We equip high-bay pallet stores and build the trucks for them ourselves. Our customers want to run very narrow aisles through the night without drivers. We need a driverless forklift that fetches and stores pallets on both sides of an aisle too narrow for the truck to turn in. The customer's own fitters will look after it.

The stores already exist. Guide wires and transponders lie in the aisle floors, and reflectors hang in the transfer areas. There are no guide rails. Floors are flat concrete, indoors and dry. The lowest pallets stand on the floor. Trucks pass under a door between halls with everything lowered. Batteries come from a pool and are changed sideways on roller stands.

| Need | Target or limit |
|---|---|
| Trucks per year | 40 |
| Payload | 1,500 kg, centre 600 mm from the fork face |
| Pallet | 800 × 1,200 mm, stored with its 1,200 mm side into the rack |
| Aisle between stored loads | 1,750 mm |
| Fork top, lowered | 75 mm at most |
| Fork top, top level | 8,200 mm at least |
| Height under the door | 5,800 mm |
| Length ready to travel, without load | 4,200 mm at most |
| Mass with battery | 9,500 kg at most |
| Travel speed, forks low | 9 km/h |
| Lifting speed, laden | 0.4 m/s |
| Making a load ready for the other side, once it is in the aisle | 15 s |
| Stopping from full speed, also without power | 6 m |
| Battery | 80 V, 620 Ah, DIN 43536 A; 1,028 × 711 × 784 mm, 1,560 kg; rollers 310 mm above the floor |
| Running time per charge | 8 h |
| Standards | EN ISO 3691-4; fork mounting ISO 2328 class 2 A |

**Design reasoning**

## A 1,200 mm pallet in a 1,750 mm aisle

The truck cannot turn, so the load must. I hang the forks on an upright pivot and carry it across the aisle on a slide. The fork face lies 225 mm from the pivot. To leave a pallet flush with the stored loads, 875 mm off centre, the pivot must reach 650 mm to each side: 1,300 mm of travel.

While turning, the load's far corner swings at √(1,425² + 400²) = 1,480 mm. With the pivot 650 mm over on the other side, that corner passes 830 mm off centre, 45 mm from the stored loads. Halfway round, though, the 800 mm wide load only fits with the pivot within 475 mm of the middle, so slide and swivel must move together.

| Choice | Taken | Rejected | Why |
|---|---|---|---|
| Serving both sides | swivelling forks on a slide | telescopic forks | a fixed leaf under the moving ones takes height that a pallet on the floor does not offer |
| Height | two-stage mast, 7,200 mm, plus 1,800 mm at the head | single-stage mast | 8,200 mm of lift needs a mast taller than the 5,800 mm door |
| | | third mast stage | another nested pair costs 100 mm per side and narrows the carriage from 684 to 484 mm |
| Side drive | two racks, pinions on one shaft | cylinder | 1,300 mm of stroke makes it over 2,600 mm long when out, wider than the aisle |

## Keeping three wheels on the floor

One steered drive wheel stands 1,810 mm behind two load wheels. The worst moment comes in mid-turn, when the load points ahead: 1,500 kg × 1.815 m = 2.72 t·m about the load axle. The battery gives back 1,560 × 1.047 = 1.63 t·m. Two 185 kg ballast plates beside the drive wheel give 0.71 t·m. Drive unit, pump and chassis must supply the rest and balance the head; their sum must be worked out before a tilt test proves it.

## Mast and head

For the moving masses I estimate: stage 1,175 kg, carriage 825, slide 375, arm 225, carrier with forks 245.

- **Lift.** Two cylinders push the stage, and two leaf chains raise the carriage 2:1. They need (1,175 + 2 × 3,170) × 9.81 = 74 kN. A 63 mm rod, free over 3,865 mm, buckles at about 107 kN; its peak share is 53 kN.
- **Rollers.** In mid-turn, load and head bend the mast forward with about 45 kN·m. Rollers 955 mm apart carry 47 kN per pair. A load held out sideways gives 28 kN·m; separate thrust rollers, 1,235 mm apart, take 23 kN per holder.
- **Braces.** Two tubes run from chassis to mast at 4,550 mm. I estimate 26 kN of pull in each.
- **Pivot.** Load and forks put 13.3 kN·m on two tapered bearings 278 mm apart: 48 kN each. A sleeve sliding in the lower lug lets one nut set both bearings, whatever distance welding leaves between the lugs.
- **Racks.** One dowel places each rack. The second stands in a 20 mm slot with ±2 mm of play, so rail and rack can be drilled separately.

## What each axis needs and gets

| Axis | Needs | Gets (rated) |
|---|---|---|
| Travel | 0.02 × 9,600 kg × 9.81 = 1.9 kN | 460 N·m / 0.203 m = 2.3 kN; peak 6.2 kN |
| Steering at rest | 0.5 × 35 kN × 0.17 m / 4 = 740 N·m | 900 N·m |
| Main lift | 74 kN | 78 kN before losses |
| Side reach | 2,345 kg × 1 m/s² = 2.3 kN | 5 kN |
| Head lift | 1,970 kg × 9.81 = 19.3 kN | 24 kN |
| Swivel | 1,400 kg·m² × 0.26 rad/s² = 360 N·m | 1,500 N·m |

At the slide's ends, rubber buffers rated 400 J meet ½ × 2,345 × 0.5² = 293 J. The 107 J left allow the reach motor's 5 kN only 21 mm of push; the buffers' travel must be checked against that, and stronger buffers fitted if it is longer.

## Braking with the load high

With the forks high, braking could lift the drive wheel, which I estimate happens at 8.1 kN. Above 2.5 m the truck therefore keeps to 4 km/h, and the load wheels' brakes follow 4 s after the motor's. The delay has its own capacitor, so it also holds in a power failure. A broken lead to the load wheels' brakes, though, drops them at once, and a stop adds the motor's. With 450 N·m at each load wheel that would make 800 / 0.203 + 2 × 450 / 0.17 = 9.2 kN. The load wheels' brakes therefore have 300 N·m each: 800 / 0.203 + 2 × 300 / 0.17 = 7.5 kN. That is 0.6 kN below an estimate, without the brakes' torque tolerance: both must be worked out before release, and weaker brakes fitted if they overlap. From the 10.5 km/h that the motor allows, the laden truck would then need 5.5 m plus response time. The safety controller holds it to 9 km/h, from which it stops in 4.0 m plus response time.

## Pieces for 40 trucks a year

Forty a year pays for cutting programs and welding jigs, not for casting patterns or injection moulds.

| Pieces | Material | Process |
|---|---|---|
| Chassis, mast, carriage, slide, arm plates | S355 | laser or flame cut, welded; aligned bores cut after welding |
| Mast channels, reach rails | S355 | sawn |
| Racks, pinions | 42CrMo4 | toothed, induction-hardened, ground |
| Pivot | 42CrMo4 | turned |
| Oil tank | S235 | laser cut, folded, welded |
| Cabinet, battery covers | DC01 | laser cut, folded |
| Bumper | S235 | laser cut, folded, welded |
| Hood and its band | ABS | thermoformed |
| Small hood trims | PA12 | laser-sintered |

Motors, wheel gearbox, cylinders, pump, valves, bearings, forks, scanners and controllers are bought; three small I/O boards are our own.

## Oil, current and signals

At 0.24 m/s the two rods take 2 × 3,117 mm² × 0.24 m/s = 90 l/min; the 33 cm³ pump gives 96 at 2,900 rpm. Two hoses and two cables run over grooved sheaves on the stage, with sprung take-ups at the mast. An energy chain leads them to the slide, and a further sheave carries four 8 mm lines to the arm. The thicker mast cable bends to a radius of less than 8 times its diameter, so its life needs a test.

Antennas follow the wire, a reader finds the transponders and a laser on a post sees the reflectors. A safety scanner looks out at each end. The safety controller allows travel toward the forks only with the head at least 300 mm up, so that the front scanner looks under it: the forks' underside is then at 310 mm, and the scanner's window ends at 187 mm. That lifts the stage by 150 mm.

## Assembly and service

Chassis, wheels and drive come first, then power panel and hydraulics. The mast is assembled with stage and carriage, lowered onto its seats, shimmed and bolted. The slide, with the arm fitted, follows; racks, end stops and forks close the head. Battery, cabinet, deck with the braces, panel, bumper and hood come last. For a battery change, the battery plug is pulled, one door (six screws) and one stop (two screws) come off, and the battery rolls out to either side.

## Check against the brief

| Target | Verdict |
|---|---|
| 40 a year | met: no process needs a larger series |
| 1,500 kg at 600 mm | forks: 88 MPa at the heel, 265 MPa under ISO 2330's threefold test load; the maker must confirm a higher yield strength; tipping to be tested |
| Pallet, 1,750 mm aisle | met only at nominal size: the reach ends exactly flush, with 45 mm of room in the turn; guidance and mast errors must be worked out and the reach lengthened to cover them |
| Fork top 75 mm / 8,200 mm | met: 60 / 9,060 mm |
| Door 5,800 mm | met: 5,210 mm, or 5,360 mm with the head 300 mm up |
| Length 4,200 mm | met: 3,780 mm with the forks sideways |
| Mass 9,500 kg | estimated 8,100 kg; to be weighed |
| 9 km/h | met: held to 9 km/h; the motor allows 10.5 km/h |
| 0.4 m/s laden | not shown: 74 kN × 0.2 m/s = 14.8 kW, while the 20 kW motor's rated torque gives 78 kN × 0.2 m/s = 15.6 kW before losses; losses must be worked out, and a larger motor chosen if they exceed the rest; the rated 0.48 m/s takes 17.8 kW and leaves little for losses |
| Change of side in 15 s | met: 13 s, of which 12 s for 180° at 15°/s and 1 s for starting and stopping; the slide moves meanwhile |
| Stop in 6 m | 4.0 m plus response time from 9 km/h; the 2.0 m left allow 0.8 s; to be tested |
| Battery | met: the bay takes it at 310 mm |
| 8 h | to be tested: 80% of 49.6 kWh allows 5 kW on average; working out the use needs the buyer's moves per hour |
| EN ISO 3691-4 | to be tested; fully lowered, the head stands in the front scanner's view, so the truck then travels only away from the forks; with 85 mm at each side of the truck, people must be kept out of the aisles, which is still to be agreed with the buyer |
| ISO 2328 class 2 A | met: 407 mm over the bars, 76 mm from lower bar to fork underside |

The weak spots are the reach without reserve, the staged braking that high travel depends on, and the narrow metal outside the deck's edge screws: 12 mm from screw centre to edge, where EN 1993-1-8 asks for 1.2 × 13.5 = 16 mm, so the deck must be widened.

Open points:

- Brake test with the load at full height, to prove the estimated 8.1 kN: holds up release.
- From the buyer: agreement to keep people out of the aisles, and the moves per hour.

design.py (build123d, millimetres) builds the pieces and their assembly, and ends with product, the parts list, where each made piece names the folder of its shop programs. Part 1 of 9:

FILE: design.py
"""Driverless very-narrow-aisle truck: three-wheel chassis, two-stage mast, swivel-reach head with auxiliary lift."""

import math
from functools import cache

from build123d import *


# x runs across the aisle, y from the bumper's nose toward the forks. Heights on the lift are those with everything down.
SIDES = (-1, 1)
UP, DOWN, LEFT, RIGHT, REAR, FRONT = (0, 0, 1), (0, 0, -1), (-1, 0, 0), (1, 0, 0), (0, -1, 0), (0, 1, 0)
PITCH = {3: 0.5, 4: 0.7, 5: 0.8, 6: 1, 8: 1.25, 10: 1.5, 12: 1.75, 16: 2, 18: 1, 20: 2.5, 22: 1.5, 24: 1.5, 27: 2, 30: 1.5, 33: 2, 45: 1.5}
CLEAR = {3: 3.4, 4: 4.5, 5: 5.5, 6: 6.6, 8: 9, 10: 11, 12: 13.5, 16: 17.5, 20: 21.5}
BACKLASH, PRESS, SLIP, PILOT_PLAY = 0.3, 0.02, 0.03, 0.15

# Materials and finishes
S355, S235, SHEET, GALVANISED, C45, CRMO = "structural steel S355", "mild steel S235", "steel DC01", "galvanised steel DX51D", "steel C45", "alloy steel 42CrMo4"
ALUMINIUM, EXTRUDED, ACETAL, ABS, PA12, SPRING_STEEL = "aluminium 6061-T6", "aluminium 6063-T6", "acetal (POM)", "ABS", "PA12", "spring steel"
RED, CHARCOAL, MAST_BLACK, GREY, LIGHT, BLUE = "#d8321e paint", "#2b2b30 paint", "#24232a paint", "#55555a paint", "#d7d9da paint", "#2a4a7a paint"
DARK, PALE, YELLOW, AMBER, RUBBER, TYRE = "#26262e plastic", "#d4d4d6 plastic", "#e6d23c plastic", "#f0a030 plastic", "black rubber", "#3a3028 plastic"
STEEL, ZINC, BLACKENED = "steel", "zinc steel", "blackened steel"

# Hood
HOOD_HALF, HOOD_FOOT, HOOD_TOP = 580, 375, 1425
HOOD_NOSE, HOOD_BACK, HOOD_BOW, HOOD_CORNER = 25, 470, 1800, 100  # depth and bow
HOOD_LEAN, HOOD_DRAFT, HOOD_EDGE, HOOD_WALL = 0.7, 1.5, 25, 3.3
SHOULDER_Z, SHOULDER_SLOPE, SHOULDER_ROUND = 1290, 42, 60
SCOOP_BACK, SCOOP_DOWN, SCOOP_BLEND = 24, 16, 26
SCOOP_ROWS = [  # half width at the rim and at the floor, the rim's y and z, the way to the floor
    (196, 172, 32, 936, (24, 28)),
    (226, 196, 32, 1000, (24, 0)),
    (332, 296, 36, SHOULDER_Z, (24, -16)),
    (386, 346, 158, HOOD_TOP, (24, -16)),
    (386, 346, HOOD_BACK + 80, HOOD_TOP + 10, (0, -16))]
RELIEF_TOP, RELIEF_FOOT, RELIEF_DEEP, RELIEF_WIDE, RELIEF_BLEND = (134, 897), (58, 725), 12, 75, 18
BAND_WALL, BAND_HALF, BAND_TOP, BAND_FOOT, BAND_BACK, GLUE = 3.2, 556, 1288, 1024, 138, 0.2
INSET_HALF, INSET_WALL, MARKER_X, MARKER_Z, MARKER_WALL = 157, 3.3, 540, (1130, 1250), 6
HOOD_SCREW_Y, HOOD_SCREW_Z = 440, (480, 900, 1300)

# Axes
LIFT, AUX_LIFT, REACH = 7200, 1800, 1300
LIFTED, REACHED = 4400, REACH / 2

# Chassis
CLEARANCE, SIDE_X, SIDE_T, WALL_T = 87, 545, 30, 20
SIDE_OUT = SIDE_X + SIDE_T
REAR_WALL_Y, BUMPER_SEAT, TOWER_Y, TOWER_Z = (70, 130), 360, 475, 1390
BAY_Y, SILL_Z, BAY_TOP, SIDE_END = (900, 1625), 300, 1250, 2040  # battery bay
BULKHEAD_WAY, MAST_WAY, WAY_Z = (395, 525), (280, 430), (1125, 1235)  # cable ways
DECK_T, DECK_SCREW_Y, EDGE_X = 15, (510, 640, 870), SIDE_X + SIDE_T / 2
DECK_Z = TOWER_Z + DECK_T
FAN, FAN_AT, FAN_SCREW, VENT_X = (200, 60), (300, 620), 85, (240, 280, 320, 360)
BALLAST_T, BALLAST_BOLTS = 100, ((220, 230), (520, 180), (560, 520))
LEG_X, LEG_Y, LEG_TOP, LEG_NOSE, LEG_SLOPE_Y, LEG_COVER_T = 780, (1900, 2520), 352, 296, 2020, 4
RIB_Y, LEG_SCREW_X = (2110, 2510), (610, 715)
AXLE_Y, LOAD_WHEEL_D, LOAD_WHEEL_W, HUB_D, AXLE_D, AXLE_HEAD_D = 2310, 340, 160, 250, 60, 70
WHEEL_BEARING, WHEEL_SPACER, WHEEL_SHOULDER = (AXLE_D, 110, 34), 62, 10  # BS2-2212-2RS; the room on its inner and its outer side
WHEEL_BRAKE, WHEEL_DISC, WHEEL_DISC_LUG, WHEEL_BRAKE_PCD, WHEEL_BRAKE_LEAD = (200, 58), (40, 48), (108, 24), 150, 75
WHEEL_GAP = LEG_X - SIDE_T - SIDE_OUT
PLATE_PINS = ((2080, 130), (2080, 300), (2470, 130), (2470, 310))  # threads for rail-guide rollers
BEAM_Y, BEAM_TOP = (2200, 2240), 330

# Bumper and scanners
BUMPER_HALF, BUMPER_TOP, BUMPER_T, BUMPER_SEAM, BUMPER_GAP = 690, 370, 8, 221, 4
BUMPER_SWEEP, BUMPER_CORNER, BUMPER_END = 6, 100, 560
WING_SCREWS = ((300, 100), (430, 100), (SIDE_X + SIDE_T / 2, 330))
MIDDLE_SCREW_X, MIDDLE_SCREW_Z, GUARD_SCREW = 164, (181, 275), (100, 172)
GUARD_HALF, GUARD_Z, GUARD_T, SHOE_Z = 140, (35, 305), 12, (76, 116)
SCANNER_W, SCANNER_D, SCANNER_Z, SCANNER_WINDOW_Z, SCANNER_GAP = 155, 160, (120, 305), (131, 187), 14
BRACKET_T, BRACKET_Z, BRACKET_SCREW_X, BRACKET_LEG, PIVOT_SCREW_Z, PIVOT_SCREW_OUT = 4, (190, 290), 40, 60, (215, 265), 46
FOOT_AT, FOOT_GAP, FOOT_LUG_T = (658, 230), 20, 40
ANTENNA_SCREW_X, ANTENNA_H, READER_X, READER_H, READER_SCREW = 250, 26, -385, 40, 35
ANTENNA_PLUG = (-180, -60, 15)

# Drive unit
DRIVE_Y, TYRE_D, TYRE_W, DRIVE_PLATE_Y, DRIVE_PLATE_Z = 500, 406, 170, 200, (630, 670)
DRIVE_TOP = DRIVE_PLATE_Z[1]
RIM_D, RIM_X, WHEEL_PCD = 320, (-59, -41), 140
HELICAL_RATIO, BEVEL_RATIO, BEVEL_X = 4, 5, -165
RING_MODULE, RING_TEETH, STEER_TEETH, RING_Z, RING_BORE = 4, 100, 18, (540, 575), 180
STEER_X = RING_MODULE * (RING_TEETH + STEER_TEETH) / 2
SLEW_INNER_PCD, SLEW_OUTER_PCD, SLEW_H, MOTOR_PCD, MOTOR_SPIGOT = 215, 310, 50, 268, 238
SLEW_D, SLEW_RECESS, STEER_SPIGOT, GEARBOX_SPIGOT = 340, 4, 90, 50
SLEW_TOP = DRIVE_PLATE_Z[0] + SLEW_RECESS - RING_Z[1]
MOTOR_H, BRAKE_H, BRAKE_PCD, ENCODER_SCREW = 360, 70, 165, 36
STEER_SHAFT, STEER_SCREW, STEER_MOTOR_H, CENTRE_SWITCH_R, FLANGE_T = 28, 52, 330, 183, 20

# Hydraulics and power
PUMP_AT, PUMP_PCD, PUMP_MOTOR_H, PUMP_SCREWS = (390, 725), 260, 420, ((-73, 0), (73, 0))
TANK_AT, TANK, TANK_T, TANK_BASE_T, FILTER_Y, FILTER_SCREW = (-375, 480), (290, 440, 580), 3, 6, -110, 55
TANK_SCREW, SUCTION_PORT, SUCTION_WAY = (120, 240), (175, 55), ((92, 212), (685, 755))
# The tank holds 71 l and is filled to between its sight glasses, 55 to 60 l; with every ram out, 195 mm of oil or more stand in it
SIGHT_GLASSES, DRAIN_Y, DRAIN_WAY, TANK_BOSS, TANK_BOSS_HOLE = ((-35, 490), (35, 450)), -180, 60, (24, 36, 16), 26
BAFFLE_H, BAFFLE_WINDOW, FILTER_FLANGE_T, DOWN_PIPE_D, DOWN_PIPE_Z = 400, ((-120, 0), (30, 180)), 12, 42, 70
MANIFOLD_AT, MANIFOLD, HEAD_VALVE, SWIVEL_VALVE = (420, 360), (160, 230, 110), (260, 140, 50), (170, 80, 110)
PORT_X, COIL_X, PORT_Y, PRESSURE_PORT, RETURN_PORT, PUMP_PORT_Z, PORT_DEEP = 35, -35, (75, 25, -25, -75), (-20, -50), (-60, 55), -105, 19  # ISO 6149
PRESSURE_AT = (MANIFOLD_AT[0] + PRESSURE_PORT[0], MANIFOLD_AT[1] + PRESSURE_PORT[1])
HOSE_FITTING, PUMP_FITTING, RETURN_FITTING = (22, 27, 26, 60), (27, 36, 34, 75), (33, 41, 38, 70)  # thread, across flats, ferrule, length
ELBOW_DROP, ELBOW_RUN, ELBOW_R, HOSE_BEND = 130, 100, 45, {"lift": 130, "pump": 200, "return": 150}
COOLER_X, COOLER_Z, COOLER_T = (-380, 275), (700, 1320), 15
COOLER_SCREWS = [(x, z) for x in (-360, -107, 135) for z in (720, 1003, 1298)]
INVERTER, INVERTER_AT = (230, 250, 100), ((-107, 1150), (135, 1150))
SMALL_BOX, STEER_INVERTER_AT, CONVERTER_AT = (120, 160, 70), (-285, 1190), (-285, 990)
CONTACTOR, CONTACTOR_AT, FUSE, FUSE_AT = (100, 110, 90), (170, 900), (70, 130, 45), (20, 900)
TRACTION_FUSE_AT, DRIVE_BOX, DRIVE_BOX_AT = (85, 768), (110, 100, 55), (210, 780)
BRANCH_FUSE, CONTROL_FUSE_AT, STEER_FUSE_AT = (110, 60, 40), (-290, 865), (-290, 790)
SMALL_CONTACTOR, KEY_CONTACTOR_AT, STEER_CONTACTOR_AT, KEY_FUSE_AT = (90, 70, 50), (-170, 935), (-72, 935), (-25, 760)
CONTACTOR_STUDS, COIL_TERMINALS = ((-22, 22), (22, 22)), ((-12, -22), (12, -22))
BOARD, BOARD_HOLES, BOARD_SPACER, CHASSIS_BOARD_AT = (120, 80, 1.6), (55, 35), 7, (-150, 830)
BOARD_PLUGS, PLUG_PITCH = {"supply": (-52, 20, 270), "outputs": (-22, 33.5, 0), "inputs": (-19, -32, 0), "bus": (50, -5, 90)}, 3.5  # first pin and angle
SOCKET, SOCKET_AT, PLUG, PLUG_NOSE, PLUG_HANDLE, POLE_OFFSET = (120, 100, 60), (170, 1180), (90, 120, 50), (72, 40, 40), 45, 24  # DIN 43589
HAND_WAY = ((-90, 170), (20, 190))

# Battery, DIN 43536 A
BATTERY, BATTERY_Z, TRACK_X, TRACK_ROLLER_D, BEARER_Y, BEARER_T = (1028, 711, 784), 310, (-440, -220, 0, 220, 440), 60, (940, 1570), 15
BATTERY_Y = sum(BAY_Y) / 2
STOP_T, STOP_SCREW_Y = 25, (BATTERY_Y - 110, BATTERY_Y + 110)
GUIDE, GUIDE_FLARE, GUIDE_Z = (70, 50, 20), 22, 320  # how far it stands out, width, thickness
BATTERY_SWITCH_H, BATTERY_SWITCH_Y, BATTERY_LEAD_WAY = 30, 50, (500, 200)
COVER_T, DOOR_SCREW_Y, DOOR_SCREW_Z, LID_SCREW_X, LID_SCREW_Z = 2.5, (BAY_Y[0] - 20, BAY_Y[1] + 20), (400, 780, 1160), 450, 1282

# Mast
MAST_FACE, TIE_T, WINDOW_HALF, WINDOW_Z, WINDOW_ROUND, FACE_Z = 1650, 15, 361, (1428, 2262), (150, 15), (900, 2560)
MAST_BACK = MAST_FACE + TIE_T
MAST_Y, MAST_Z, CHANNEL, STAGE_GAP, STAGE_Z, HEAD_T = 1930, (120, 5100), (200, 70, 25), 30, (130, 5170), 30
MAST_SHIM, MAST_SEAT_T, SEAT_HORN, SEAT_RELIEF = 3, 60, (40, 45), 14
MAST_X, CHANNEL_REAR = SIDE_X - MAST_SHIM, MAST_Y - CHANNEL[0] / 2
STAGE_X = MAST_X - CHANNEL[1] - STAGE_GAP
CARRIAGE_X, CHEEK_T = STAGE_X - CHANNEL[1] - STAGE_GAP, 20
MAST_BOLTS = [(y, z) for y in (1710, 1790) for z in (420, 760, 1100)]
TIE_H, TIE_Z, TOP_TIE_Z, STAGE_TIE_Z, SHELF_Z, SHELF_T, SHELF_FRONT = 200, (220, 3170, 3850, 4990), 4550, range(230, 4431, 600), 3840, 25, 1800
TOP_RIB_Z, COLLAR_W, HOSE_D, LIFT_CABLE_D, LIFT_CABLE_X = 4905, 80, 16, (12, 8), (-185, -174.5)  # the cables: supply and stop circuit, data
MAST_ROLLER_Z, THRUST_Z = (345, 1300), (205, 1440)  # the same on stage and carriage
MAST_ROLLER = (70, 149.5, 32, 32, 72)  # bore, outside, width; the stub's collar and length
THRUST_ROLLER, THRUST_SHIM, THRUST_PLAY, HOLDER_T, HOLDER_EAR, HOLDER_SCREW = (30, 72, 29), 1, 0.25, 30, 15, 50  # NUTR 3072
RAM_AT, RAM_D, RAM_FOOT, RAM_Z, RAM_VALVE = (465, 1740), 80, 30, 950, (40, 60, 80)
LIFT_BARREL, AUX_BARREL = (70, 63, 4150), (70, 63, 1150)  # bore, rod and length
STRAP, STRAP_SCREW, SADDLE_D, SADDLE_OPEN = (108, 50, 20), 47.5, RAM_D + 0.6, 365
SHEAVE_Z, SHEAVE_X, SHEAVE_LUG_X, SHEAVE_LUG_T = STAGE_Z[1] - 110, (182, 250), (138, 294), 20
SHEAVE_Y = (RAM_AT[1] + MAST_Y) / 2
MAST_SHEAVE, MAST_SHEAVE_BEARING = (170, 200, 56), (40, 80, 30.2)  # floor, rim, width; 3208-2RS
LINE_SHEAVE_D, LINE_SHEAVE_FLOOR, LINE_GROOVE_R = 208, 174, 8.5
WIRE_AT, SWITCH_CABLE_X, GEAR_PLATE_X, GEAR_PLATE_Z, GEAR_PLATE_T = (-259, 1700), (-226, 267), (-360, 167), (1330, 1521), 8
DRAW_WIRE, DRAW_WIRE_AT, MAST_BOX, MAST_BOX_AT = (140, 150, 60), (-275, 1483), (190, 120, 80), (40, 1455)
SWITCH_FOOT, SWITCH_CASE, SWITCH_SCREW, SWITCH_FACE, SWITCH_GAP, DOWN_SWITCH = (32, 48, 6), 26, 18, 18, 3, (60, 30, 70)
DOWN_SWITCH_AT = (MAST_Y, (CLEARANCE + MAST_Z[0]) / 2)
E_STOP, E_STOP_AT, E_STOP_WAY = (72, 72, 28), (1705, 1330), (1684, 1352)
AERIAL_X, AERIAL_Z, AERIAL_CLIP_Z, AERIAL_WAY_Z = 490, (1536, 1930), (1685, 1850), 1500

# Chain anchors and line clamps
ANCHOR_STEM, ANCHOR_H, ANCHOR_RISE, SLEEVE_TUBE, SLEEVE_FLANGE = 150, 50, 20, (20.5, 30), (56, 14)
ANCHOR_SPRING, TAKE_UP_SPRING = (4.5, 42, 5, 92, 56), (1.8, 18, 38, 260, 180)  # wire, outside, coils, free and fitted length
SLACK_SWITCH_H, SLACK_REACH = 75, SLEEVE_FLANGE[0] / 2 + SWITCH_GAP + SWITCH_FACE  # from the chain to its switch
SLACK_SWITCH_X = SHEAVE_X[1] + SLACK_REACH
TWIN_CLAMP, TWIN_X, TWIN_COVER_T, SQUEEZE = (53, 30, 13.5), (-14.5, 14.5), 5, 0.95  # DIN 3015-3 group 2; a clamp's bore over its line's diameter
TAKE_UP, TAKE_UP_BOLT_X, TAKE_UP_TRAVEL, LINE_WINDOW = (72, 50, 20), 22, (-30, 90), ((-32, 32), (-23, 11))
TAKE_UP_Y, TAKE_UP_Z = RAM_AT[1] + TWIN_CLAMP[2], SHELF_Z - TAKE_UP_SPRING[4] - TAKE_UP[1] / 2
RISER_CLAMP_AT = (388, 1960)

# Braces and crossbar
BRACE_X, BRACE_FOOT, BRACE_TILT, BRACE_TUBE, BRACE_EYE, BRACE_LUG_H = 540, 760, 15, 60, 212, 65  # tilt
BRACE_Z = DECK_Z + BRACE_LUG_H
BRACE_SPAN = (MAST_FACE - BRACE_LUG_H - BRACE_FOOT) / math.sin(math.radians(BRACE_TILT))
BRACE_LENGTH, BRACE_PIN, BRACE_LUG_T, BRACE_FORK, BRACE_END_T = round(BRACE_SPAN - 2 * BRACE_EYE), 18, 12, 23, 20
CROSSBAR_Z, CROSSBAR, CLAMP_T, CLAMP_CAP_T, CLAMP_SCREW, CROSSBAR_SCREW_X = 2008, 60, 20, 12, (39, 34), 90
CROSSBAR_Y = BRACE_FOOT + (CROSSBAR_Z - BRACE_Z) * math.tan(math.radians(BRACE_TILT))

# Post and panel
POST, POST_WALL, POST_TOP, POST_PLATE_T, POST_FOOT_T, POST_CAP_T, POST_SCREW = 100, 6, 2090, 12, 10, 8, (72, 52)
POST_Y = CROSSBAR_Y - CROSSBAR / 2 - POST_PLATE_T - POST / 2
NAV_D, NAV_H, NAV_SCREW, BEACON_Y, POST_WAY_Z = 115, 180, (25, 60), 690, 1960
BEACON_SCREW = 36
HORN, HORN_AT, MODEM, MODEM_AT = (56, 70, 40), (-85, 2050), (62, 84, 40), (91, 1930)
PANEL, PANEL_Z, PANEL_T, PANEL_FRONT_T, PANEL_SCREW, PANEL_BOARD_X = (320, 215, 106), 1765, 3, 4, (30, 70), -86
PANEL_Y = POST_Y - POST / 2
FACE, FACE_DOWN, FACE_SCREW = (272, 176, 4), 4, (130, 82)
LAMP_AT, PANEL_STOP_AT, KEY_AT, ROUND_BUTTON_AT = (-107, 50), (-107, -14), (-107, -60), (-65, -8)
SQUARE_BUTTONS, PILOTS = ((-65, 50), (-22, 46), (-22, -8)), ((-65, -62), (-22, -62))
PANEL_HOLES = [LAMP_AT, PANEL_STOP_AT, KEY_AT, ROUND_BUTTON_AT, *SQUARE_BUTTONS]
TERMINAL, TERMINAL_AT, SIDE_UNIT, SIDE_UNIT_Z = (122, 156, 4), (63, 0), (91, 100, 60), 38
FLASHER, FLASHER_SEATS, FLASHER_SCREW, PLINTH_SCREW_X = (140, 40, 24), ((-86, 28, -8), (84, 14, 5)), 60, (-120, -45)  # seat: x, height, tilt

# Cabinet and cable tray
CABINET, CABINET_Z, CABINET_T, DOOR_DEEP, DOOR_GAP = (1020, 780, 300), 2450, 2, 20, 4  # height and depth
CABINET_MID, DOOR_Y = CABINET_Z + CABINET[1] / 2, MAST_FACE - CABINET[2]
CABINET_BOLT_X, CABINET_BOLT_Z, RAIL_Z, RAIL_HALF, MOUNT_T, MOUNT_GAP, END_BRACKET = 440, (2520, 3170), (2680, 3020), 400, 6, 10, 9
RAIL_UNITS = ((1, -200, 260), (1, 0, 55), (1, 200, 225), (1, 352, 35), (0, -200, 300), (0, 60, 140), (0, 220, 135), (0, 338, 60))  # rail, middle and width
HINGE_X, HINGE_Y, HINGE_Z, LOCK_X, LOCK_Z = CABINET[0] / 2 + 8, DOOR_Y + DOOR_DEEP + 1, (2570, 3110), 43, (2495, 3185)
TRAY_HALF, TRAY_Z, TRAY_T, TRAY_PITCH, TRAY_SCREW_X, GROMMET, GROMMET_X = 351, (2303, 2411), 1.5, 37, 333, (84, 62), 220
TRAY_MID, ENTRY_Y = sum(TRAY_Z) / 2, 1520

# Carriage and side reach
CARRIAGE_T, CARRIAGE_Z, CARRIAGE_REAR, ANCHOR_BAR_Z, ANCHOR_BAR_T = 30, (140, 1510), MAST_Y - 60, 600, 40
CARRIAGE_IN, DIAPHRAGM_Y, CARRIAGE_DECK_T, LINE_WAY_Z, LINE_WAY_X = CARRIAGE_X - CARRIAGE_T, (1970, 1982), 8, 470, (-250, -140)
TRAVERSE_Y, TRAVERSE_HALF, TRAVERSE_Z, RAIL = 2530, 790, (370, 1130), (135, 60, 22)
TRAVERSE_MID, RAIL_Y, BOX_Z = sum(TRAVERSE_Z) / 2, TRAVERSE_Y + RAIL[0] / 2, (TRAVERSE_Z[0] + 10, TRAVERSE_Z[1] - 10)
RACK_MODULE, RACK_T, RACK_Y, RACK_SCREW_Y, RACK_SCREW_X, REACH_TEETH = 5, 40, 2680, 2590, range(-700, 701, 200), 20
RACK_DOWEL, RACK_DOWEL_X = (16, 60), (-600, 600)
RACK_SLOT = (20, RACK_DOWEL[0] + SLIP)  # length and width of the second dowel's slot
PINION_R = RACK_MODULE * REACH_TEETH / 2
SHAFT_Y, SHAFT_BEARING, COUPLING = RACK_Y + PINION_R, (50, 90, 28), (32, 56, 100)  # BS2-2210-2RS
END_STOP_X, END_STOP_Z, END_STOP_H, END_STOP_SCREW = (720, 788), 600, 100, (742, 28)  # face and back
REACH_BUFFER, BUFFER_Y, STRIKER_H = (100, 50, 16), TRAVERSE_Y + 55, 80  # diameter, length, stud
WEB_X, WEB_Y, WEB_Z, SLIDE_SHELF_T, SLIDE_SHELF_OUT = (60, 80), (2692, 2800), (215, 1289), 35, 316
GUIDE_ROLLER = (90, 37, 30, 31, 30, 63, (46, 15))  # NUKR 90: tyre, height, seat and its length, thread, stud, nut
CAM_ROLLER = (72, 30.6, 28, 22, 24, 49.5, (36, 12))  # NUKRE 72, with an eccentric seat that sets its play
GUIDE_X, FOLLOWER_X, BLOCK_T, MOTOR_PLATE_T, MOTOR_PLATE_SCREW_Y, ORBIT_SCREW, ORBIT_H = 90, 105, 30, 15, (2705, 2775), 53.2, 150
FOLLOWER_OUT = TRAVERSE_Z[1] - TRAVERSE_MID + RACK_T + CAM_ROLLER[0] / 2 + 0.25
TROUGH, TROUGH_T, TROUGH_X, TROUGH_Y, DRIVER_T = (80, 40), 3, (-110, 660), 2462, 15
CHAIN_END, CHAIN_END_AT, CHAIN_R, CHAIN_D = (40, 66, 60), (-35, TROUGH_Y), 125, 56  # energy chain
TROUGH_FLOOR = BOX_Z[1] + TROUGH_T
DRIVER_Z, HEAD_BOX, HEAD_BOX_Z = TROUGH_FLOOR + 2 * CHAIN_R, (160, 120, 50), 920

# Auxiliary lift
AUX_CHANNEL, AUX_X, AUX_Z, AUX_ROLLER_Z, AUX_CAP_T = (120, 45, 15), 55, (200, 3340), (330, 1330), 15
SPINE, SPINE_Z, AUX_WIRE, AUX_WIRE_Y = (200, 70, 10), 1810, (90, 80, 60), 2990
AUX_Y, AUX_ROLLER, AUX_BUFFERS = WEB_Y[1] + AUX_CHANNEL[0] / 2, (40, 89.5, 22, 6, 33), ((-72, AUX_WIRE_Y), (72, AUX_WIRE_Y))
AUX_RAM_Z, AUX_STEADY_Z, AUX_ANCHOR_Z, AUX_ROD_TOP, AUX_SHEAVE_Z, AUX_CHAIN_X, AUX_CHAIN_R, CROSSHEAD_T = 630, 1700, 1640, 1890, 2000, 34, 85, 25
AUX_SHEAVE, AUX_SHEAVE_BEARING, AUX_SWITCH_X = (150, 180, 33), (30, 62, 23.8), AUX_CHAIN_X + SLACK_REACH  # 3206-2RS
KEEPER_UP, KEEPER_T, KEEPER_HALF, KEEPER_SCREW = 98, 6, (52, 40), 22
HOSE_SHEAVE, HOSE_SHEAVE_UP, HOSE_STUB = (162, 180, 40), 205, (30, 180, 40.4, 25.8, 71)
ARM_LINE_D, ARM_LINE_X, LINE_CLAMP, LINE_CLAMP_SCREW, SPINE_CLAMP_Z, ARM_CLAMP_Z = 8, (-12.75, -4.25, 4.25, 12.75), (64, 40, 10), 24, 1850, 720

# Arm, swivel and forks
ARM_X, ARM_T, ARM_Z, ARM_WALL_Y, ARM_BAY_END, PIVOT_Y, ARM_DECK_T, NOSE_T, NOSE_R = 105, 20, (135, 444), (2980, 3000), 3200, 3300, 40, 8, 100
ARM_TOP, SIDE_ROLLER_Y, SIDE_ROLLER_Z, SIDE_BLOCK = 1530, 2851, (435, 1435), (54, 80)
ARM_WAY_Z, ARM_BOX, ARM_BOX_Z, ARM_STOP_BUTTON_Z = 630, (120, 100, 50), 800, 1300
SIDE_ROLLER_X, ARM_GROMMET, ARM_GROMMET_AT = AUX_X + AUX_CHANNEL[2] + CAM_ROLLER[0] / 2 + 0.5, (144, 46), (-21, 3052)
ARM_BRACKET_Z, ARM_COVER_SCREW_Y, SWIVEL_VALVE_AT, ARM_BOARD_AT = 400, (3040, 3120), (-55, 3105), (50, 3110)
UPPER_BEARING, LOWER_BEARING, SEAL_RING, LUG_T, PIVOT_FLANGE, PIVOT_PCD = (60, 100, 30), (50, 90, 32), 6, 30, (130, 18), 100  # 33112, 33210
SLEEVE_D, SLEEVE_FLOAT = 62, 2
ACTUATOR_H, ACTUATOR_PCD, ACTUATOR_SINK, ANGLE_SCREW = 200, 128, (20.5, 13), 50
ROTOR_TOP, POLE_RING, POLE_GAP, POLE_SCREW = ACTUATOR_H - 1, (74, 17), 1, 31
CARRIER_HALF, CARRIER_Z, CARRIER_BACK, FRAME_T, BAR_T, BAR_H = 360, (86, 493), 130, 25, 20, 110  # ISO 2328 class 2 A
HOOK_LIP, HOOK_TOP, HOOK_FLANK, NOTCH_W, FORK_STOP = 13, 16, 20, 16, (345, 45)  # ISO 2328 class 2 A
FORK, FORK_TAPER, FORK_X, FORK_FLOOR, CAMERA, CAMERA_Z = (50, 120, 1200), (25, 150), 220, 10, (120, 70, 50), 290
FORK_BACK = CARRIER_BACK + FRAME_T + BAR_T
PAYLOAD, LOAD_CENTRE = 1500, 600


# ---------------------------------------------------------------- features
def sin(degrees):
    return math.sin(math.radians(degrees))


def cos(degrees):
    return math.cos(math.radians(degrees))


def tan(degrees):
    return math.tan(math.radians(degrees))


def mirrored(points):
    """An outline from its right half."""
    return points + [(-x, *rest) for x, *rest in points[::-1]]


def grid(xs, ys):
    return [(x, y) for x in xs for y in ys]


def both(*values):
    return [side * v for v in values for side in SIDES]


def circle_of(d, count, start=0, centre=(0, 0)):
    return [(centre[0] + d / 2 * cos(start + k * 360 / count), centre[1] + d / 2 * sin(start + k * 360 / count)) for k in range(count)]


def at(origin, z=(0, 0, 1), x=None):
    """A place whose z points along z."""
    return Plane(origin, z_dir=z, x_dir=x or ((0, 1, 0) if abs(z[0]) > 0.9 else (1, 0, 0))).location


def across(y):
    """A plate drawn in the truck's x and z, with its face toward the forks at y."""
    return at((0, y, 0), REAR)


def facing(y):
    """As across, turned to look toward the forks from y."""
    return at((0, y, 0), FRONT, LEFT)


def along(x):
    """A plate drawn in the truck's y and z, with its left face at x."""
    return at((x, 0, 0), RIGHT)


def round_off(sketch, corners, radius):
    fillet([sketch.vertices().sort_by_distance(corner)[0] for corner in corners], radius)


def rect(x, y, radius=0, mode=Mode.ADD):
    """A rectangle between limits."""
    with Locations((sum(x) / 2, sum(y) / 2)):
        if radius:
            RectangleRounded(abs(x[1] - x[0]), abs(y[1] - y[0]), radius, mode=mode)
        else:
            Rectangle(abs(x[1] - x[0]), abs(y[1] - y[0]), mode=mode)


def outline(points, mode=Mode.ADD):
    """A polygon; a corner with a third number is rounded by it."""
    corners = [p[:2] for p in points]
    turn = sum(a[0] * b[1] - a[1] * b[0] for a, b in zip(corners, corners[1:] + corners[:1]))
    face = Face(Wire.make_polygon(corners if turn > 0 else corners[::-1]))
    for x, y, radius in (p for p in points if len(p) > 2):
        face = face.fillet_2d(radius, [face.vertices().sort_by_distance((x, y, 0))[0]])
    add(face, mode=mode)


def pierce(points, d):
    with Locations(*points):
        Circle(d / 2, mode=Mode.SUBTRACT)


def block(x, y, z, mode=Mode.ADD):
    """A box between limits."""
    with Locations((min(x), min(y), min(z))):
        Box(abs(x[1] - x[0]), abs(y[1] - y[0]), abs(z[1] - z[0]), align=Align.MIN, mode=mode)


def post(d, z, places=((0, 0),), mode=Mode.ADD):
    """Cylinders between two heights at each place."""
    with Locations(*places):
        with Locations((0, 0, sum(z) / 2)):
            Cylinder(d / 2, abs(z[1] - z[0]), mode=mode)


def drill(places, d, depth):
    post(d, (-depth, 0.5), places, Mode.SUBTRACT)


def spun(points):
    """A solid of revolution about z from (diameter, z) corners."""
    return Solid.revolve(Face(Wire.make_polygon([(d / 2, 0, z) for d, z in points])), 360, Axis.Z)


def spin(points, mode=Mode.ADD):
    add(spun(points), mode=mode)


def tap_section(size, depth):
    """A blind thread, with the drill three pitches deeper."""
    core, drilled = round(size - PITCH[size] + 0.01, 1), depth + 3 * PITCH[size]
    return [(size, 0), (size, -depth), (core, -depth), (core, -drilled), (0, -drilled - 0.3 * core)]


def tap(places, size, depth):
    with Locations(*places):
        spin([(0, 0), *tap_section(size, depth)], Mode.SUBTRACT)


def bent(points, thickness, radius):
    """The section of a folded sheet whose outer face runs through points; the metal lies to the left of their way."""
    ways = [(Vector(*b) - Vector(*a)).normalized() for a, b in zip(points, points[1:])]
    left = [Vector(-w.Y, w.X) for w in ways]
    mitres = [left[0], *[(a + b) / (1 + a.dot(b)) for a, b in zip(left, left[1:])], left[-1]]
    inner = [tuple(Vector(*p) + m * thickness)[:2] for p, m in zip(points, mitres)]
    turns = [0, *[math.copysign(1, a.cross(b).Z) for a, b in zip(ways, ways[1:])], 0]
    corner = lambda p, turn, side: (*p, radius + thickness * (turn == side)) if turn else p
    outline([corner(p, t, 1) for p, t in zip(points, turns)] + [corner(p, t, -1) for p, t in zip(inner[::-1], turns[::-1])])


def gear(module, teeth):
    """Hobbed involute teeth of 20 degrees, one of them on the x axis."""
    pitch, deep = module * teeth / 2, 1.25 * module
    base, tip, root = pitch * cos(20), pitch + module, pitch - deep
    thick = (math.pi * module / 2 - BACKLASH) / 2
    involute = lambda r: math.sqrt(max(r / base, 1) ** 2 - 1) - math.acos(min(base / r, 1))
    flank = lambda r: (r, thick / pitch + involute(pitch) - involute(r))

    def foot(s):
        """The fillet that the hob's rounded tip leaves when it stands s aside."""
        nose = 0.2 * module
        sunk = deep - nose
        out = 1 + nose / math.hypot(sunk, s)
        return math.hypot(pitch - sunk * out, s * out), (thick + sunk * tan(20) + nose / cos(20) + s) / pitch - math.atan(s * out / (pitch - sunk * out))

    run = module / tan(20)
    start = foot(run)[0]
    arcs = [[foot(0), foot(run / 6), foot(run / 2.5)], [foot(run / 2.5), foot(run / 1.4), flank(start)], [flank(start), flank((start + tip) / 2), flank(tip)]]
    edges = []
    for k in range(teeth):
        spot = lambda r, angle: Vector(r * math.cos(angle + 2 * math.pi * k / teeth), r * math.sin(angle + 2 * math.pi * k / teeth))
        edges += [Edge.make_three_point_arc(*[spot(r, side * angle) for r, angle in arc]) for side in SIDES for arc in arcs]
        edges.append(Edge.make_three_point_arc(*[spot(tip, side * flank(tip)[1]) for side in (-1, 0, 1)]))
        edges.append(Edge.make_line(spot(*foot(0)), spot(root, 2 * math.pi / teeth - foot(0)[1])))
    face = Face(Wire(edges))
    add(face if face.normal_at().Z > 0 else -face)


def keyway(d, width, depth):
    """A hub's bore with its keyway, DIN 6885."""
    pierce([(0, 0)], d)
    rect((0, d / 2 + depth), (-width / 2, width / 2), mode=Mode.SUBTRACT)


def key_seat(d, width, depth, z, length, side=1):
    with BuildSketch(Plane.YZ.offset(side * (d / 2 - depth))) as seat:
        with Locations((0, z)):
            SlotOverall(length, width, rotation=90)
    extrude(seat.sketch, amount=side * (depth + 1), mode=Mode.SUBTRACT)


def box_holes(size, centre=(0, 0)):
    """The two or four fixing holes of a bought box, 10 in from its edges."""
    return [(centre[0] + x, centre[1] + y) for x, y in grid(both(size[0] / 2 - 10), both(size[1] / 2 - 10) if size[0] * size[1] > 25000 else [0])]


def on(place, points, z=0, flip=False):
    """Places at points of a plane, z above it."""
    return [place * Pos(x, y, z) * Rot(180 * flip, 0, 0) for x, y in points]


def pair(x, thickness):
    """Two plates along the truck, each from x outward."""
    return [along(-x - thickness), along(x)]


def outward(x, points):
    """Places on both flanks at each (y, z), pointing away from the middle."""
    return [at((side * x, y, z), (side, 0, 0)) for side in SIDES for y, z in points]


def inward(x, points):
    return [at((side * x, y, z), (-side, 0, 0)) for side in SIDES for y, z in points]


def within(frame, places):
    return [frame * place for place in places]


def copies(piece, places):
    return [place * piece for place in places]


# ---------------------------------------------------------------- standard parts
HEAD = {3: (5.5, 2.5), 4: (7, 3), 5: (8.5, 4), 6: (10, 5), 8: (13, 6), 10: (16, 8), 12: (18, 10), 16: (24, 14)}
BUTTON = {4: (7.6, 2.2, 2.5), 5: (9.5, 2.75, 3), 6: (10.5, 3.3, 4), 8: (14, 4.4, 5), 10: (17.5, 5.5, 6)}
HEXAGON = {8: (13, 5.3, 6.8, 4), 10: (16, 6.4, 8.4, 5), 12: (18, 7.5, 10.8, 6), 16: (24, 10, 14.8, 8), 20: (30, 12.5, 18, 10)}


def hexagon(across_flats, z, mode=Mode.ADD):
    with BuildSketch(Plane.XY.offset(z[0])) as flats:
        RegularPolygon(across_flats / 2, 6, major_radius=False)
    extrude(flats.sketch, amount=z[1] - z[0], mode=mode)


def cap_screw(d, length):
    with BuildPart() as screw:
        head, key = HEAD[d]
        spin([(0, -length), (d, -length), (d, 0), (head, 0), (head, d), (0, d)])
        hexagon(key, (0.45 * d, d), Mode.SUBTRACT)
    return screw.part


def button_screw(d, length):
    with BuildPart() as screw:
        head, high, key = BUTTON[d]
        spin([(0, -length), (d, -length), (d, 0), (head, 0), (head, 0.2 * high), (0.8 * head, 0.65 * high), (1.25 * key, high), (0, high)])
        hexagon(key, (0.4 * high, high), Mode.SUBTRACT)
    return screw.part


def tapping_screw(length):
    with BuildPart() as screw:
        spin([(0, -length), (0.7, -length), (3.5, 2.8 - length), (3.5, 0), (6.6, 0), (6.6, 1.7), (4.5, 2.9), (0, 2.9)])
    return screw.part


def set_screw(d, length):
    """Its flat point stands on z = 0."""
    with BuildPart() as screw:
        spin([(0, 0), (0.7 * d, 0), (d, 0.15 * d), (d, length), (0, length)])
        hexagon(d / 2, (length - 0.6 * d, length), Mode.SUBTRACT)
    return screw.part


def bolt(d, length):
    with BuildPart() as screw:
        post(d, (-length, 0))
        hexagon(HEXAGON[d][0], (0, HEXAGON[d][1]))
    return screw.part


def nut(d, thin=False):
    with BuildPart() as body:
        hexagon(HEXAGON[d][0], (0, HEXAGON[d][3 if thin else 2]))
        post(d, (0, 20), mode=Mode.SUBTRACT)
    return body.part


def fine_nut(d, across_flats, height):
    with BuildPart() as body:
        hexagon(across_flats, (0, height))
        post(d, (0, height), mode=Mode.SUBTRACT)
    return body.part


def dowel(d, length):
    with BuildPart() as pin:
        spin([(0, 0), (0.8 * d, 0), (d, 0.1 * d), (d, length - 0.1 * d), (0.8 * d, length), (0, length)])
    return pin.part


def ring(bore, outside, width, edge=0):
    """A spacer, washer or sealed bearing standing on z = 0."""
    with BuildPart() as body:
        post(outside, (0, width))
        post(bore, (0, width), mode=Mode.SUBTRACT)
        if edge:
            chamfer(body.edges().filter_by(GeomType.CIRCLE), edge)
    return body.part


def bearing_ring(size, outer, taper=0):
    """One ring of a bearing; the rolling row is drawn on the inner ring, as a ridge or as a cone that narrows upward."""
    bore, outside, width = size
    race = (bore + 2 * outside) / 3
    row = [(race + taper, 0), (race - taper, width)] if taper else [(race, 0), (race, width / 3), (race + 4, width / 2), (race, 2 * width / 3), (race, width)]
    with BuildPart() as body:
        spin([(outside, width), (outside, 0), *[(d + 0.1, z) for d, z in row]] if outer else [(bore, width), (bore, 0), *row])
    return body.part


CIRCLIP = {30: (28.6, 1.5, 39), 40: (37.5, 1.75, 50), 70: (67, 2.5, 84)}  # DIN 471: groove, thickness, outside


def circlip(d):
    groove, thick, outside = CIRCLIP[d]
    with BuildPart() as clip:
        add(ring(groove, outside, thick))
        block((0, outside), (-d / 12, d / 12), (0, thick), Mode.SUBTRACT)
    return clip.part


def clip_groove(d, shaft, z):
    groove, thick, _ = CIRCLIP[d]
    return [(shaft, z), (groove, z), (groove, z + thick + 0.1), (shaft, z + thick + 0.1)]


def clip_pin(d, grip):
    """A pressed-in pin about its middle, with a circlip groove at grip on either side."""
    half = [*clip_groove(d, d + 0.015, grip), (d + 0.015, grip + 5), (d - 2, grip + 6), (0, grip + 6)]
    with BuildPart() as pin:
        spin([*[(d, -z) for d, z in half[::-1]], *half])
    return pin.part


def lock_nut():
    """KMK 9, M45 x 1.5, with a locking insert."""
    with BuildPart() as body:
        add(ring(45, 65, 12))
        with PolarLocations(32, 4):
            Box(6, 6, 30, mode=Mode.SUBTRACT)
    return body.part


def key(width, height, length):
    with BuildPart() as body:
        with BuildSketch():
            SlotOverall(length, width, rotation=90)
        extrude(amount=height)
    return body.part


def box_unit(size, screw, studs=(), foot=6):
    """A bought case on a flange, with its fixing holes and, on its lid, terminal studs."""
    width, height, deep = size
    with BuildPart() as unit:
        with BuildSketch():
            RectangleRounded(width, height, 5)
        extrude(amount=deep)
        chamfer(unit.edges().group_by(Axis.Z)[-1], 2)
        with Locations(*box_holes(size)):
            block((-11, 11), (-11, 11), (foot, deep), Mode.SUBTRACT)
        post(CLEAR[screw], (0, foot), box_holes(size), Mode.SUBTRACT)
        if studs:
            post(18, (deep, deep + 12), studs)
    return unit.part


SWITCH_HOLES = grid([0], both(SWITCH_SCREW))


def inductive_switch(high):
    """It stands on its foot, and its sensing face looks along -x."""
    length, width, foot = SWITCH_FOOT
    with BuildPart() as switch:
        with BuildSketch():
            RectangleRounded(length, width, 5)
            pierce(SWITCH_HOLES, CLEAR[4])
        extrude(amount=foot)
        block(both(length / 2), both(SWITCH_CASE / 2), (0, high))
        post(18, (0, SWITCH_FACE), [at((0, 0, high - 12), LEFT)])
    return switch.part


def coil_spring(size):
    wire, outside, _, _, fitted = size
    return ring(outside - 2 * wire, outside, fitted)


def clamp_half(size, lines, screws, hole):
    """One half of a clamp body; lines are (x, diameter), and its grooves are that much smaller that the closed halves squeeze them."""
    length, width, high = size
    with BuildPart() as half:
        block(both(length / 2), both(width / 2), (0, high))
        for x, d in lines:
            post(SQUEEZE * d, both(width / 2), [at((x, 0, high), FRONT)], Mode.SUBTRACT)
        post(hole, (0, high), screws, Mode.SUBTRACT)
    return half.part


def twin_clamp(*diameters):
    return clamp_half(TWIN_CLAMP, zip(TWIN_X, diameters), [(0, 0)], CLEAR[8])


def twin_cover():
    with BuildPart() as cover:
        with BuildSketch():
            RectangleRounded(*TWIN_CLAMP[:2], 3)
            pierce([(0, 0)], CLEAR[8])
        extrude(amount=TWIN_COVER_T)
    return cover.part


# ---------------------------------------------------------------- hood
def bow(x):
    """How far the hood's front lies behind its nose at x."""
    return HOOD_BOW - math.sqrt(HOOD_BOW**2 - x**2)


@cache
def hood_block(inset):
    """The hood without scoop and reliefs, every face moved in by inset; it runs on below and behind the trim."""
    axis, bottom, back = Axis((0, HOOD_NOSE + HOOD_BOW, 0), (0, 0, 1)), HOOD_FOOT - 30, HOOD_BACK + 60
    half = HOOD_HALF + 30 * tan(HOOD_LEAN) - inset
    shoulder_y = HOOD_NOSE + (SHOULDER_Z - bottom) * tan(HOOD_LEAN) + inset / cos(SHOULDER_SLOPE)
    roof_y, roof_z = shoulder_y + (HOOD_TOP - inset - SHOULDER_Z) * tan(SHOULDER_SLOPE), HOOD_TOP - inset
    with BuildPart() as block:
        with BuildSketch(Plane.XY.offset(bottom)) as plan:
            Polygon(*mirrored([(half - HOOD_BACK * tan(HOOD_DRAFT), 0), (half + 60 * tan(HOOD_DRAFT), back)]), align=None)
            with Locations(axis.position):
                Circle(HOOD_BOW - inset, mode=Mode.INTERSECT)
            fillet([v for v in plan.vertices() if v.Y < back - 1 and abs(v.X) > 100], HOOD_CORNER - inset)
        extrude(amount=HOOD_TOP + 40 - bottom, taper=HOOD_LEAN)
        with BuildSketch(Plane.YZ) as roof:
            eaves = (shoulder_y - 100 * tan(SHOULDER_SLOPE), SHOULDER_Z - 100)
            Polygon((eaves[0], bottom - 10), (900, bottom - 10), (900, roof_z + (900 - roof_y) * tan(HOOD_DRAFT)), (roof_y, roof_z), eaves, align=None)
            round_off(roof, [(roof_y, roof_z)], SHOULDER_ROUND - inset)
        revolve(roof.sketch.rotate(axis, -45), axis, 90, mode=Mode.INTERSECT)
        walls = [f for f in block.faces() if f.bounding_box().min.Z < bottom + 1 and f.center().Y < back - 30]
        fillet([e for f in walls for e in f.edges() if e.bounding_box().min.Z > SHOULDER_Z - 50], HOOD_EDGE - inset)
    return block.part


def track(points, share=0.2):
    """Straight runs between the points, blended into one another."""
    cuts = [p for a, b in zip(points, points[1:]) for p in (a + (b - a) * share, b + (a - b) * share)]
    cuts[0], cuts[-1] = points[0], points[-1]
    return [Edge.make_bezier(a, points[k // 2 + 1], b) if k % 2 else Edge.make_line(a, b) for k, (a, b) in enumerate(zip(cuts, cuts[1:]))]


def ruled(sections):
    """A solid along polygons of the same number of corners, with ruled sides."""
    tracks = [track(corners) for corners in zip(*sections)]
    skin = [Face.make_surface_from_curves(a, b) for near, far in zip(tracks, tracks[1:] + tracks[:1]) for a, b in zip(near, far)]
    return Solid(Shell(skin + [Face(Wire.make_polygon(ring)) for ring in (sections[0], sections[-1])])).fix()


def moved_in(point, normals, inset):
    """A corner whose faces have each moved by inset."""
    move = Vector()
    for normal in normals * 60:
        move += normal * (inset - move.dot(normal))
    return point + move


def square_to(a, b, toward):
    normal = a.cross(b).normalized()
    return normal if normal.dot(Vector(toward)) > 0 else -normal


def scoop_cutter(inset):
    """The scoop's sloping flanks, from its ledge up over the shoulder and back along the roof."""
    rows, sections = [], []
    for rim, floor, y, z, (deep_y, deep_z) in SCOOP_ROWS:
        a, b = Vector(rim, y + bow(rim), z), Vector(floor, y + bow(floor) + deep_y, z + deep_z)
        rows.append((b + (b - a) * 0.5, a + (a - b) * 0.5))
    for k, row in enumerate(rows):
        slope = row[1] - row[0]
        ledge = [square_to(slope, Vector(RIGHT), DOWN)] * (k == 0)
        side = [moved_in(p, ledge + [square_to(slope, other[j] - p, RIGHT) for other in rows[max(k - 1, 0):k + 2] if other is not row], inset) for j, p in enumerate(row)]
        side.append(side[1] + Vector(0, side[1].Y - side[0].Y, side[1].Z - side[0].Z).normalized() * 120)
        sections.append(side + [Vector(-p.X, p.Y, p.Z) for p in side[::-1]])
    return ruled(sections)


def relief_cutter(side, inset):
    """One wing of the V below the scoop: a steep inner flank, and a floor that runs out toward the side."""
    (x1, z1), (x0, z0) = RELIEF_TOP, RELIEF_FOOT

    def rim(depth, inner, outer):
        corners = [(x0 + (z - z0) * (x1 - x0) / (z1 - z0) + out, z) for out, z in ((inner, z0 + inner), (outer, z0 + inner), (outer, z1 - inner), (inner, z1 - inner))]
        return [Vector(side * x, HOOD_NOSE + depth + x * tan(3.5) + (z - z0) * tan(HOOD_LEAN), z) for x, z in corners]

    mouth, floor = rim(-2, -6, RELIEF_WIDE), rim(RELIEF_DEEP, 12, 24)
    walls = [square_to(mouth[k] - mouth[k - 1], floor[k] - mouth[k], FRONT) for k in range(4)]
    bottom = square_to(floor[1] - floor[0], floor[3] - floor[0], FRONT)
    cutter = ruled([[moved_in(p, [walls[k], walls[(k + 1) % 4], bottom], inset) for k, p in enumerate(corners)] for corners in (mouth, floor)])
    return cutter.fillet(RELIEF_BLEND + inset, cutter.edges() - cutter.faces().sort_by(SortBy.AREA)[-1].edges())


def blended(solid, cutter, surface, radius):
    """Rounds the edges where the cutter breaks through the surface."""
    shells = cutter.shell(), surface.shell()
    edges = [e for e in solid.edges() if e.center().Y < HOOD_BACK + 30 and all(shell.distance_to(e.position_at(0.5)) < 0.01 for shell in shells)]
    return solid.solid().fillet(radius, edges)

@cache
def hood_solid(inset):
    """The hood's form with its scoop, filled in."""
    block, cutter = hood_block(inset), scoop_cutter(inset)
    floor = Pos(0, SCOOP_BACK, -SCOOP_DOWN) * block
    return blended(blended(block - (cutter - floor), cutter, block, SCOOP_BLEND - inset), cutter, floor, SCOOP_BLEND + inset)


def hood_form(inset):
    return hood_solid(inset) - [relief_cutter(side, inset) for side in SIDES]


def reliefs_blended(solid, *insets):
    for inset, side in grid(insets, SIDES):
        solid = blended(solid, relief_cutter(side, inset), hood_block(inset), SCOOP_BLEND - inset)
    return solid


def hood_side(side, y, z, inset=0):
    """The plane of the hood's flank at y and z; its z points outward."""
    x = HOOD_HALF - inset - (HOOD_BACK - y) * tan(HOOD_DRAFT) - (z - HOOD_FOOT) * tan(HOOD_LEAN)
    return Plane((side * x, y, z), x_dir=(side * tan(HOOD_DRAFT), 1, 0), z_dir=(side, -tan(HOOD_DRAFT), tan(HOOD_LEAN)))


def make_hood():
    with BuildPart() as hood:
        add(hood_form(0))
        add(hood_form(HOOD_WALL), mode=Mode.SUBTRACT)
        block((-700, 700), (0, HOOD_BACK), (HOOD_FOOT, 1500), Mode.INTERSECT)
        add(reliefs_blended(hood.part, 0, HOOD_WALL), mode=Mode.REPLACE)
        drill([hood_side(side, HOOD_SCREW_Y, z) for side in SIDES for z in HOOD_SCREW_Z], 9, 10)
    return hood.part


def band_outline():
    """The band seen from behind the truck: a smile with a notch at each end."""
    with BuildSketch() as outline:
        with BuildLine():
            RadiusArc((0, BAND_FOOT), (230, BAND_FOOT + 5), -5000)
            RadiusArc((230, BAND_FOOT + 5), (BAND_HALF, MARKER_Z[0] - 18), -800)
            Polyline((BAND_HALF, MARKER_Z[0] - 18), (BAND_HALF, MARKER_Z[0] - 6), (MARKER_X - 3, MARKER_Z[0] + 14), (MARKER_X - 3, MARKER_Z[1] - 29),
                     (BAND_HALF, MARKER_Z[1] + 8), (BAND_HALF - 4, BAND_TOP), (MARKER_X - 10, BAND_TOP + 16), (350, BAND_TOP + 12), (290, BAND_TOP), (0, BAND_TOP), (0, BAND_FOOT))
        make_face()
        round_off(outline, [(MARKER_X - 3, MARKER_Z[0] + 14), (MARKER_X - 3, MARKER_Z[1] - 29), (290, BAND_TOP)], 12)
        mirror(about=Plane.YZ)
    return outline.sketch


def make_band():
    with BuildPart() as band:
        add(hood_solid(-GLUE - BAND_WALL))
        add(hood_solid(-GLUE), mode=Mode.SUBTRACT)
        extrude(Plane.XZ * band_outline(), amount=-BAND_BACK, mode=Mode.INTERSECT)
    return band.part


def make_inset():
    """The pale plate on the shoulder, in the scoop."""
    with BuildPart() as inset:
        add(hood_block(-GLUE - INSET_WALL))
        add(hood_block(-GLUE), mode=Mode.SUBTRACT)
        block((-INSET_HALF, INSET_HALF), (0, 162), (BAND_TOP + SCOOP_DOWN + 2, 1500), Mode.INTERSECT)
    return inset.part


def make_marker():
    """The pale corner guard in each notch of the band."""
    low, high = MARKER_Z
    with BuildPart() as marker:
        add(hood_block(-MARKER_WALL))
        add(hood_block(-GLUE), mode=Mode.SUBTRACT)
        with BuildSketch(Plane.XZ):
            Polygon((MARKER_X, low + 16), (MARKER_X + 18, low - 3), (600, low - 3), (600, high + 5), (MARKER_X + 18, high + 5), (MARKER_X, high - 30), align=None)
        extrude(amount=-230, mode=Mode.INTERSECT)
    return marker.part


def make_left_marker():
    return mirror(make_marker(), Plane.YZ)


def make_hood_tab():
    with BuildPart() as tab:
        with BuildSketch():
            outline([(-20, -25, 8), (TOWER_Y - HOOD_SCREW_Y - 0.3, -25), (TOWER_Y - HOOD_SCREW_Y - 0.3, 25), (-20, 25, 8)])
            pierce([(0, 0)], 8)
        extrude(amount=8)
    return tab.part


# ---------------------------------------------------------------- chassis
BATTERY_SWITCH_Z = SILL_Z - SWITCH_GAP - SWITCH_FACE
BATTERY_LEAD_HOLES = grid(both(BATTERY_LEAD_WAY[0]), BATTERY_LEAD_WAY[1:])


def make_side_plate():
    with BuildPart() as plate:
        with BuildSketch():
            outline([(REAR_WALL_Y[0], CLEARANCE), (SIDE_END, CLEARANCE), (SIDE_END, 600, 60), (1850, BAY_TOP, 40), (BAY_Y[1], BAY_TOP), (BAY_Y[1], SILL_Z, 8),
                     (BAY_Y[0], SILL_Z, 8), (BAY_Y[0], TOWER_Z), (TOWER_Y, TOWER_Z), (TOWER_Y, BUMPER_SEAT), (REAR_WALL_Y[0], BUMPER_SEAT)])
            pierce([*MAST_BOLTS, *BALLAST_BOLTS], CLEAR[20])
            pierce(grid(DOOR_SCREW_Y, DOOR_SCREW_Z), 8)
        extrude(amount=SIDE_T)
        edge = lambda y, z: at((y, z, SIDE_T / 2), FRONT)
        tap([*[edge(y, TOWER_Z) for y in DECK_SCREW_Y], *[edge(y, SILL_Z) for y in STOP_SCREW_Y], edge(WING_SCREWS[2][1], BUMPER_SEAT)], 12, 24)
        for side in SIDES:  # the battery switch's threads, on whichever face looks inward
            tap(on(Pos(BATTERY_Y + side * BATTERY_SWITCH_Y, BATTERY_SWITCH_Z), grid(both(SWITCH_SCREW), [0]), SIDE_T * (side < 0), side > 0), 4, 12)
    return plate.part


def end_wall(top, thickness):
    """The wall at either end of the chassis, with the threads of a scanner and a wire antenna."""
    with BuildPart() as wall:
        with BuildSketch():
            rect((-SIDE_X, SIDE_X), (CLEARANCE, top))
            pierce([(-115, 235)], 25)
            pierce(grid(both(BRACKET_SCREW_X), [sum(BRACKET_Z) / 2]), 8)
        extrude(amount=thickness)
        tap([at((x, CLEARANCE, thickness / 2), REAR) for x in both(ANTENNA_SCREW_X)], 8, 18)
    return wall.part


def make_rear_wall():
    thickness = REAR_WALL_Y[1] - REAR_WALL_Y[0]
    with BuildPart() as wall:
        add(end_wall(BUMPER_SEAT, thickness))
        tap(on(Pos(), grid(both(MIDDLE_SCREW_X), MIDDLE_SCREW_Z), thickness), 10, 24)
        tap([at((side * x, BUMPER_SEAT, REAR_WALL_Y[1] - y), FRONT) for side in SIDES for x, y in WING_SCREWS[:2]], 12, 24)
        tap([at((READER_X + x, CLEARANCE, thickness / 2), REAR) for x in both(READER_SCREW)], 6, 14)
    return wall.part


def make_cross_beam():
    return end_wall(BEAM_TOP, BEAM_Y[1] - BEAM_Y[0])


def make_bulkhead():
    with BuildPart() as wall:
        with BuildSketch():
            rect((-SIDE_X, SIDE_X), (CLEARANCE, TOWER_Z))
            for side in SIDES:
                rect([side * x for x in BULKHEAD_WAY], WAY_Z, 20, Mode.SUBTRACT)
            pierce(COOLER_SCREWS, 10)
            pierce([(SOCKET_AT[0] + x, SOCKET_AT[1] + z) for z, x in box_holes(SOCKET)], 6)
            pierce(grid(both(LID_SCREW_X), [LID_SCREW_Z]), 8)
        extrude(amount=WALL_T)
    return wall.part


def make_mast_wall():
    with BuildPart() as wall:
        with BuildSketch():
            rect((-SIDE_X, SIDE_X), (CLEARANCE, BAY_TOP))
            for side in SIDES:
                rect([side * x for x in MAST_WAY], (WAY_Z[0], WAY_Z[1] - 10), 20, Mode.SUBTRACT)
            pierce(BATTERY_LEAD_HOLES, 25)
        extrude(amount=WALL_T)
        tap([at((x, BAY_TOP, WALL_T / 2), FRONT) for x in both(LID_SCREW_X + 30)], 8, 18)
    return wall.part


def make_floor():
    with BuildPart() as plate:
        with BuildSketch():
            rect((-SIDE_X, SIDE_X), BAY_Y)
            pierce(grid(both(330), [BATTERY_Y]), 40)  # drains
        extrude(amount=WALL_T)
    return plate.part


TANK_HOLES = [(TANK_AT[0] + x, TANK_AT[1] + y) for x, y in grid(both(TANK_SCREW[0]), both(TANK_SCREW[1]))]
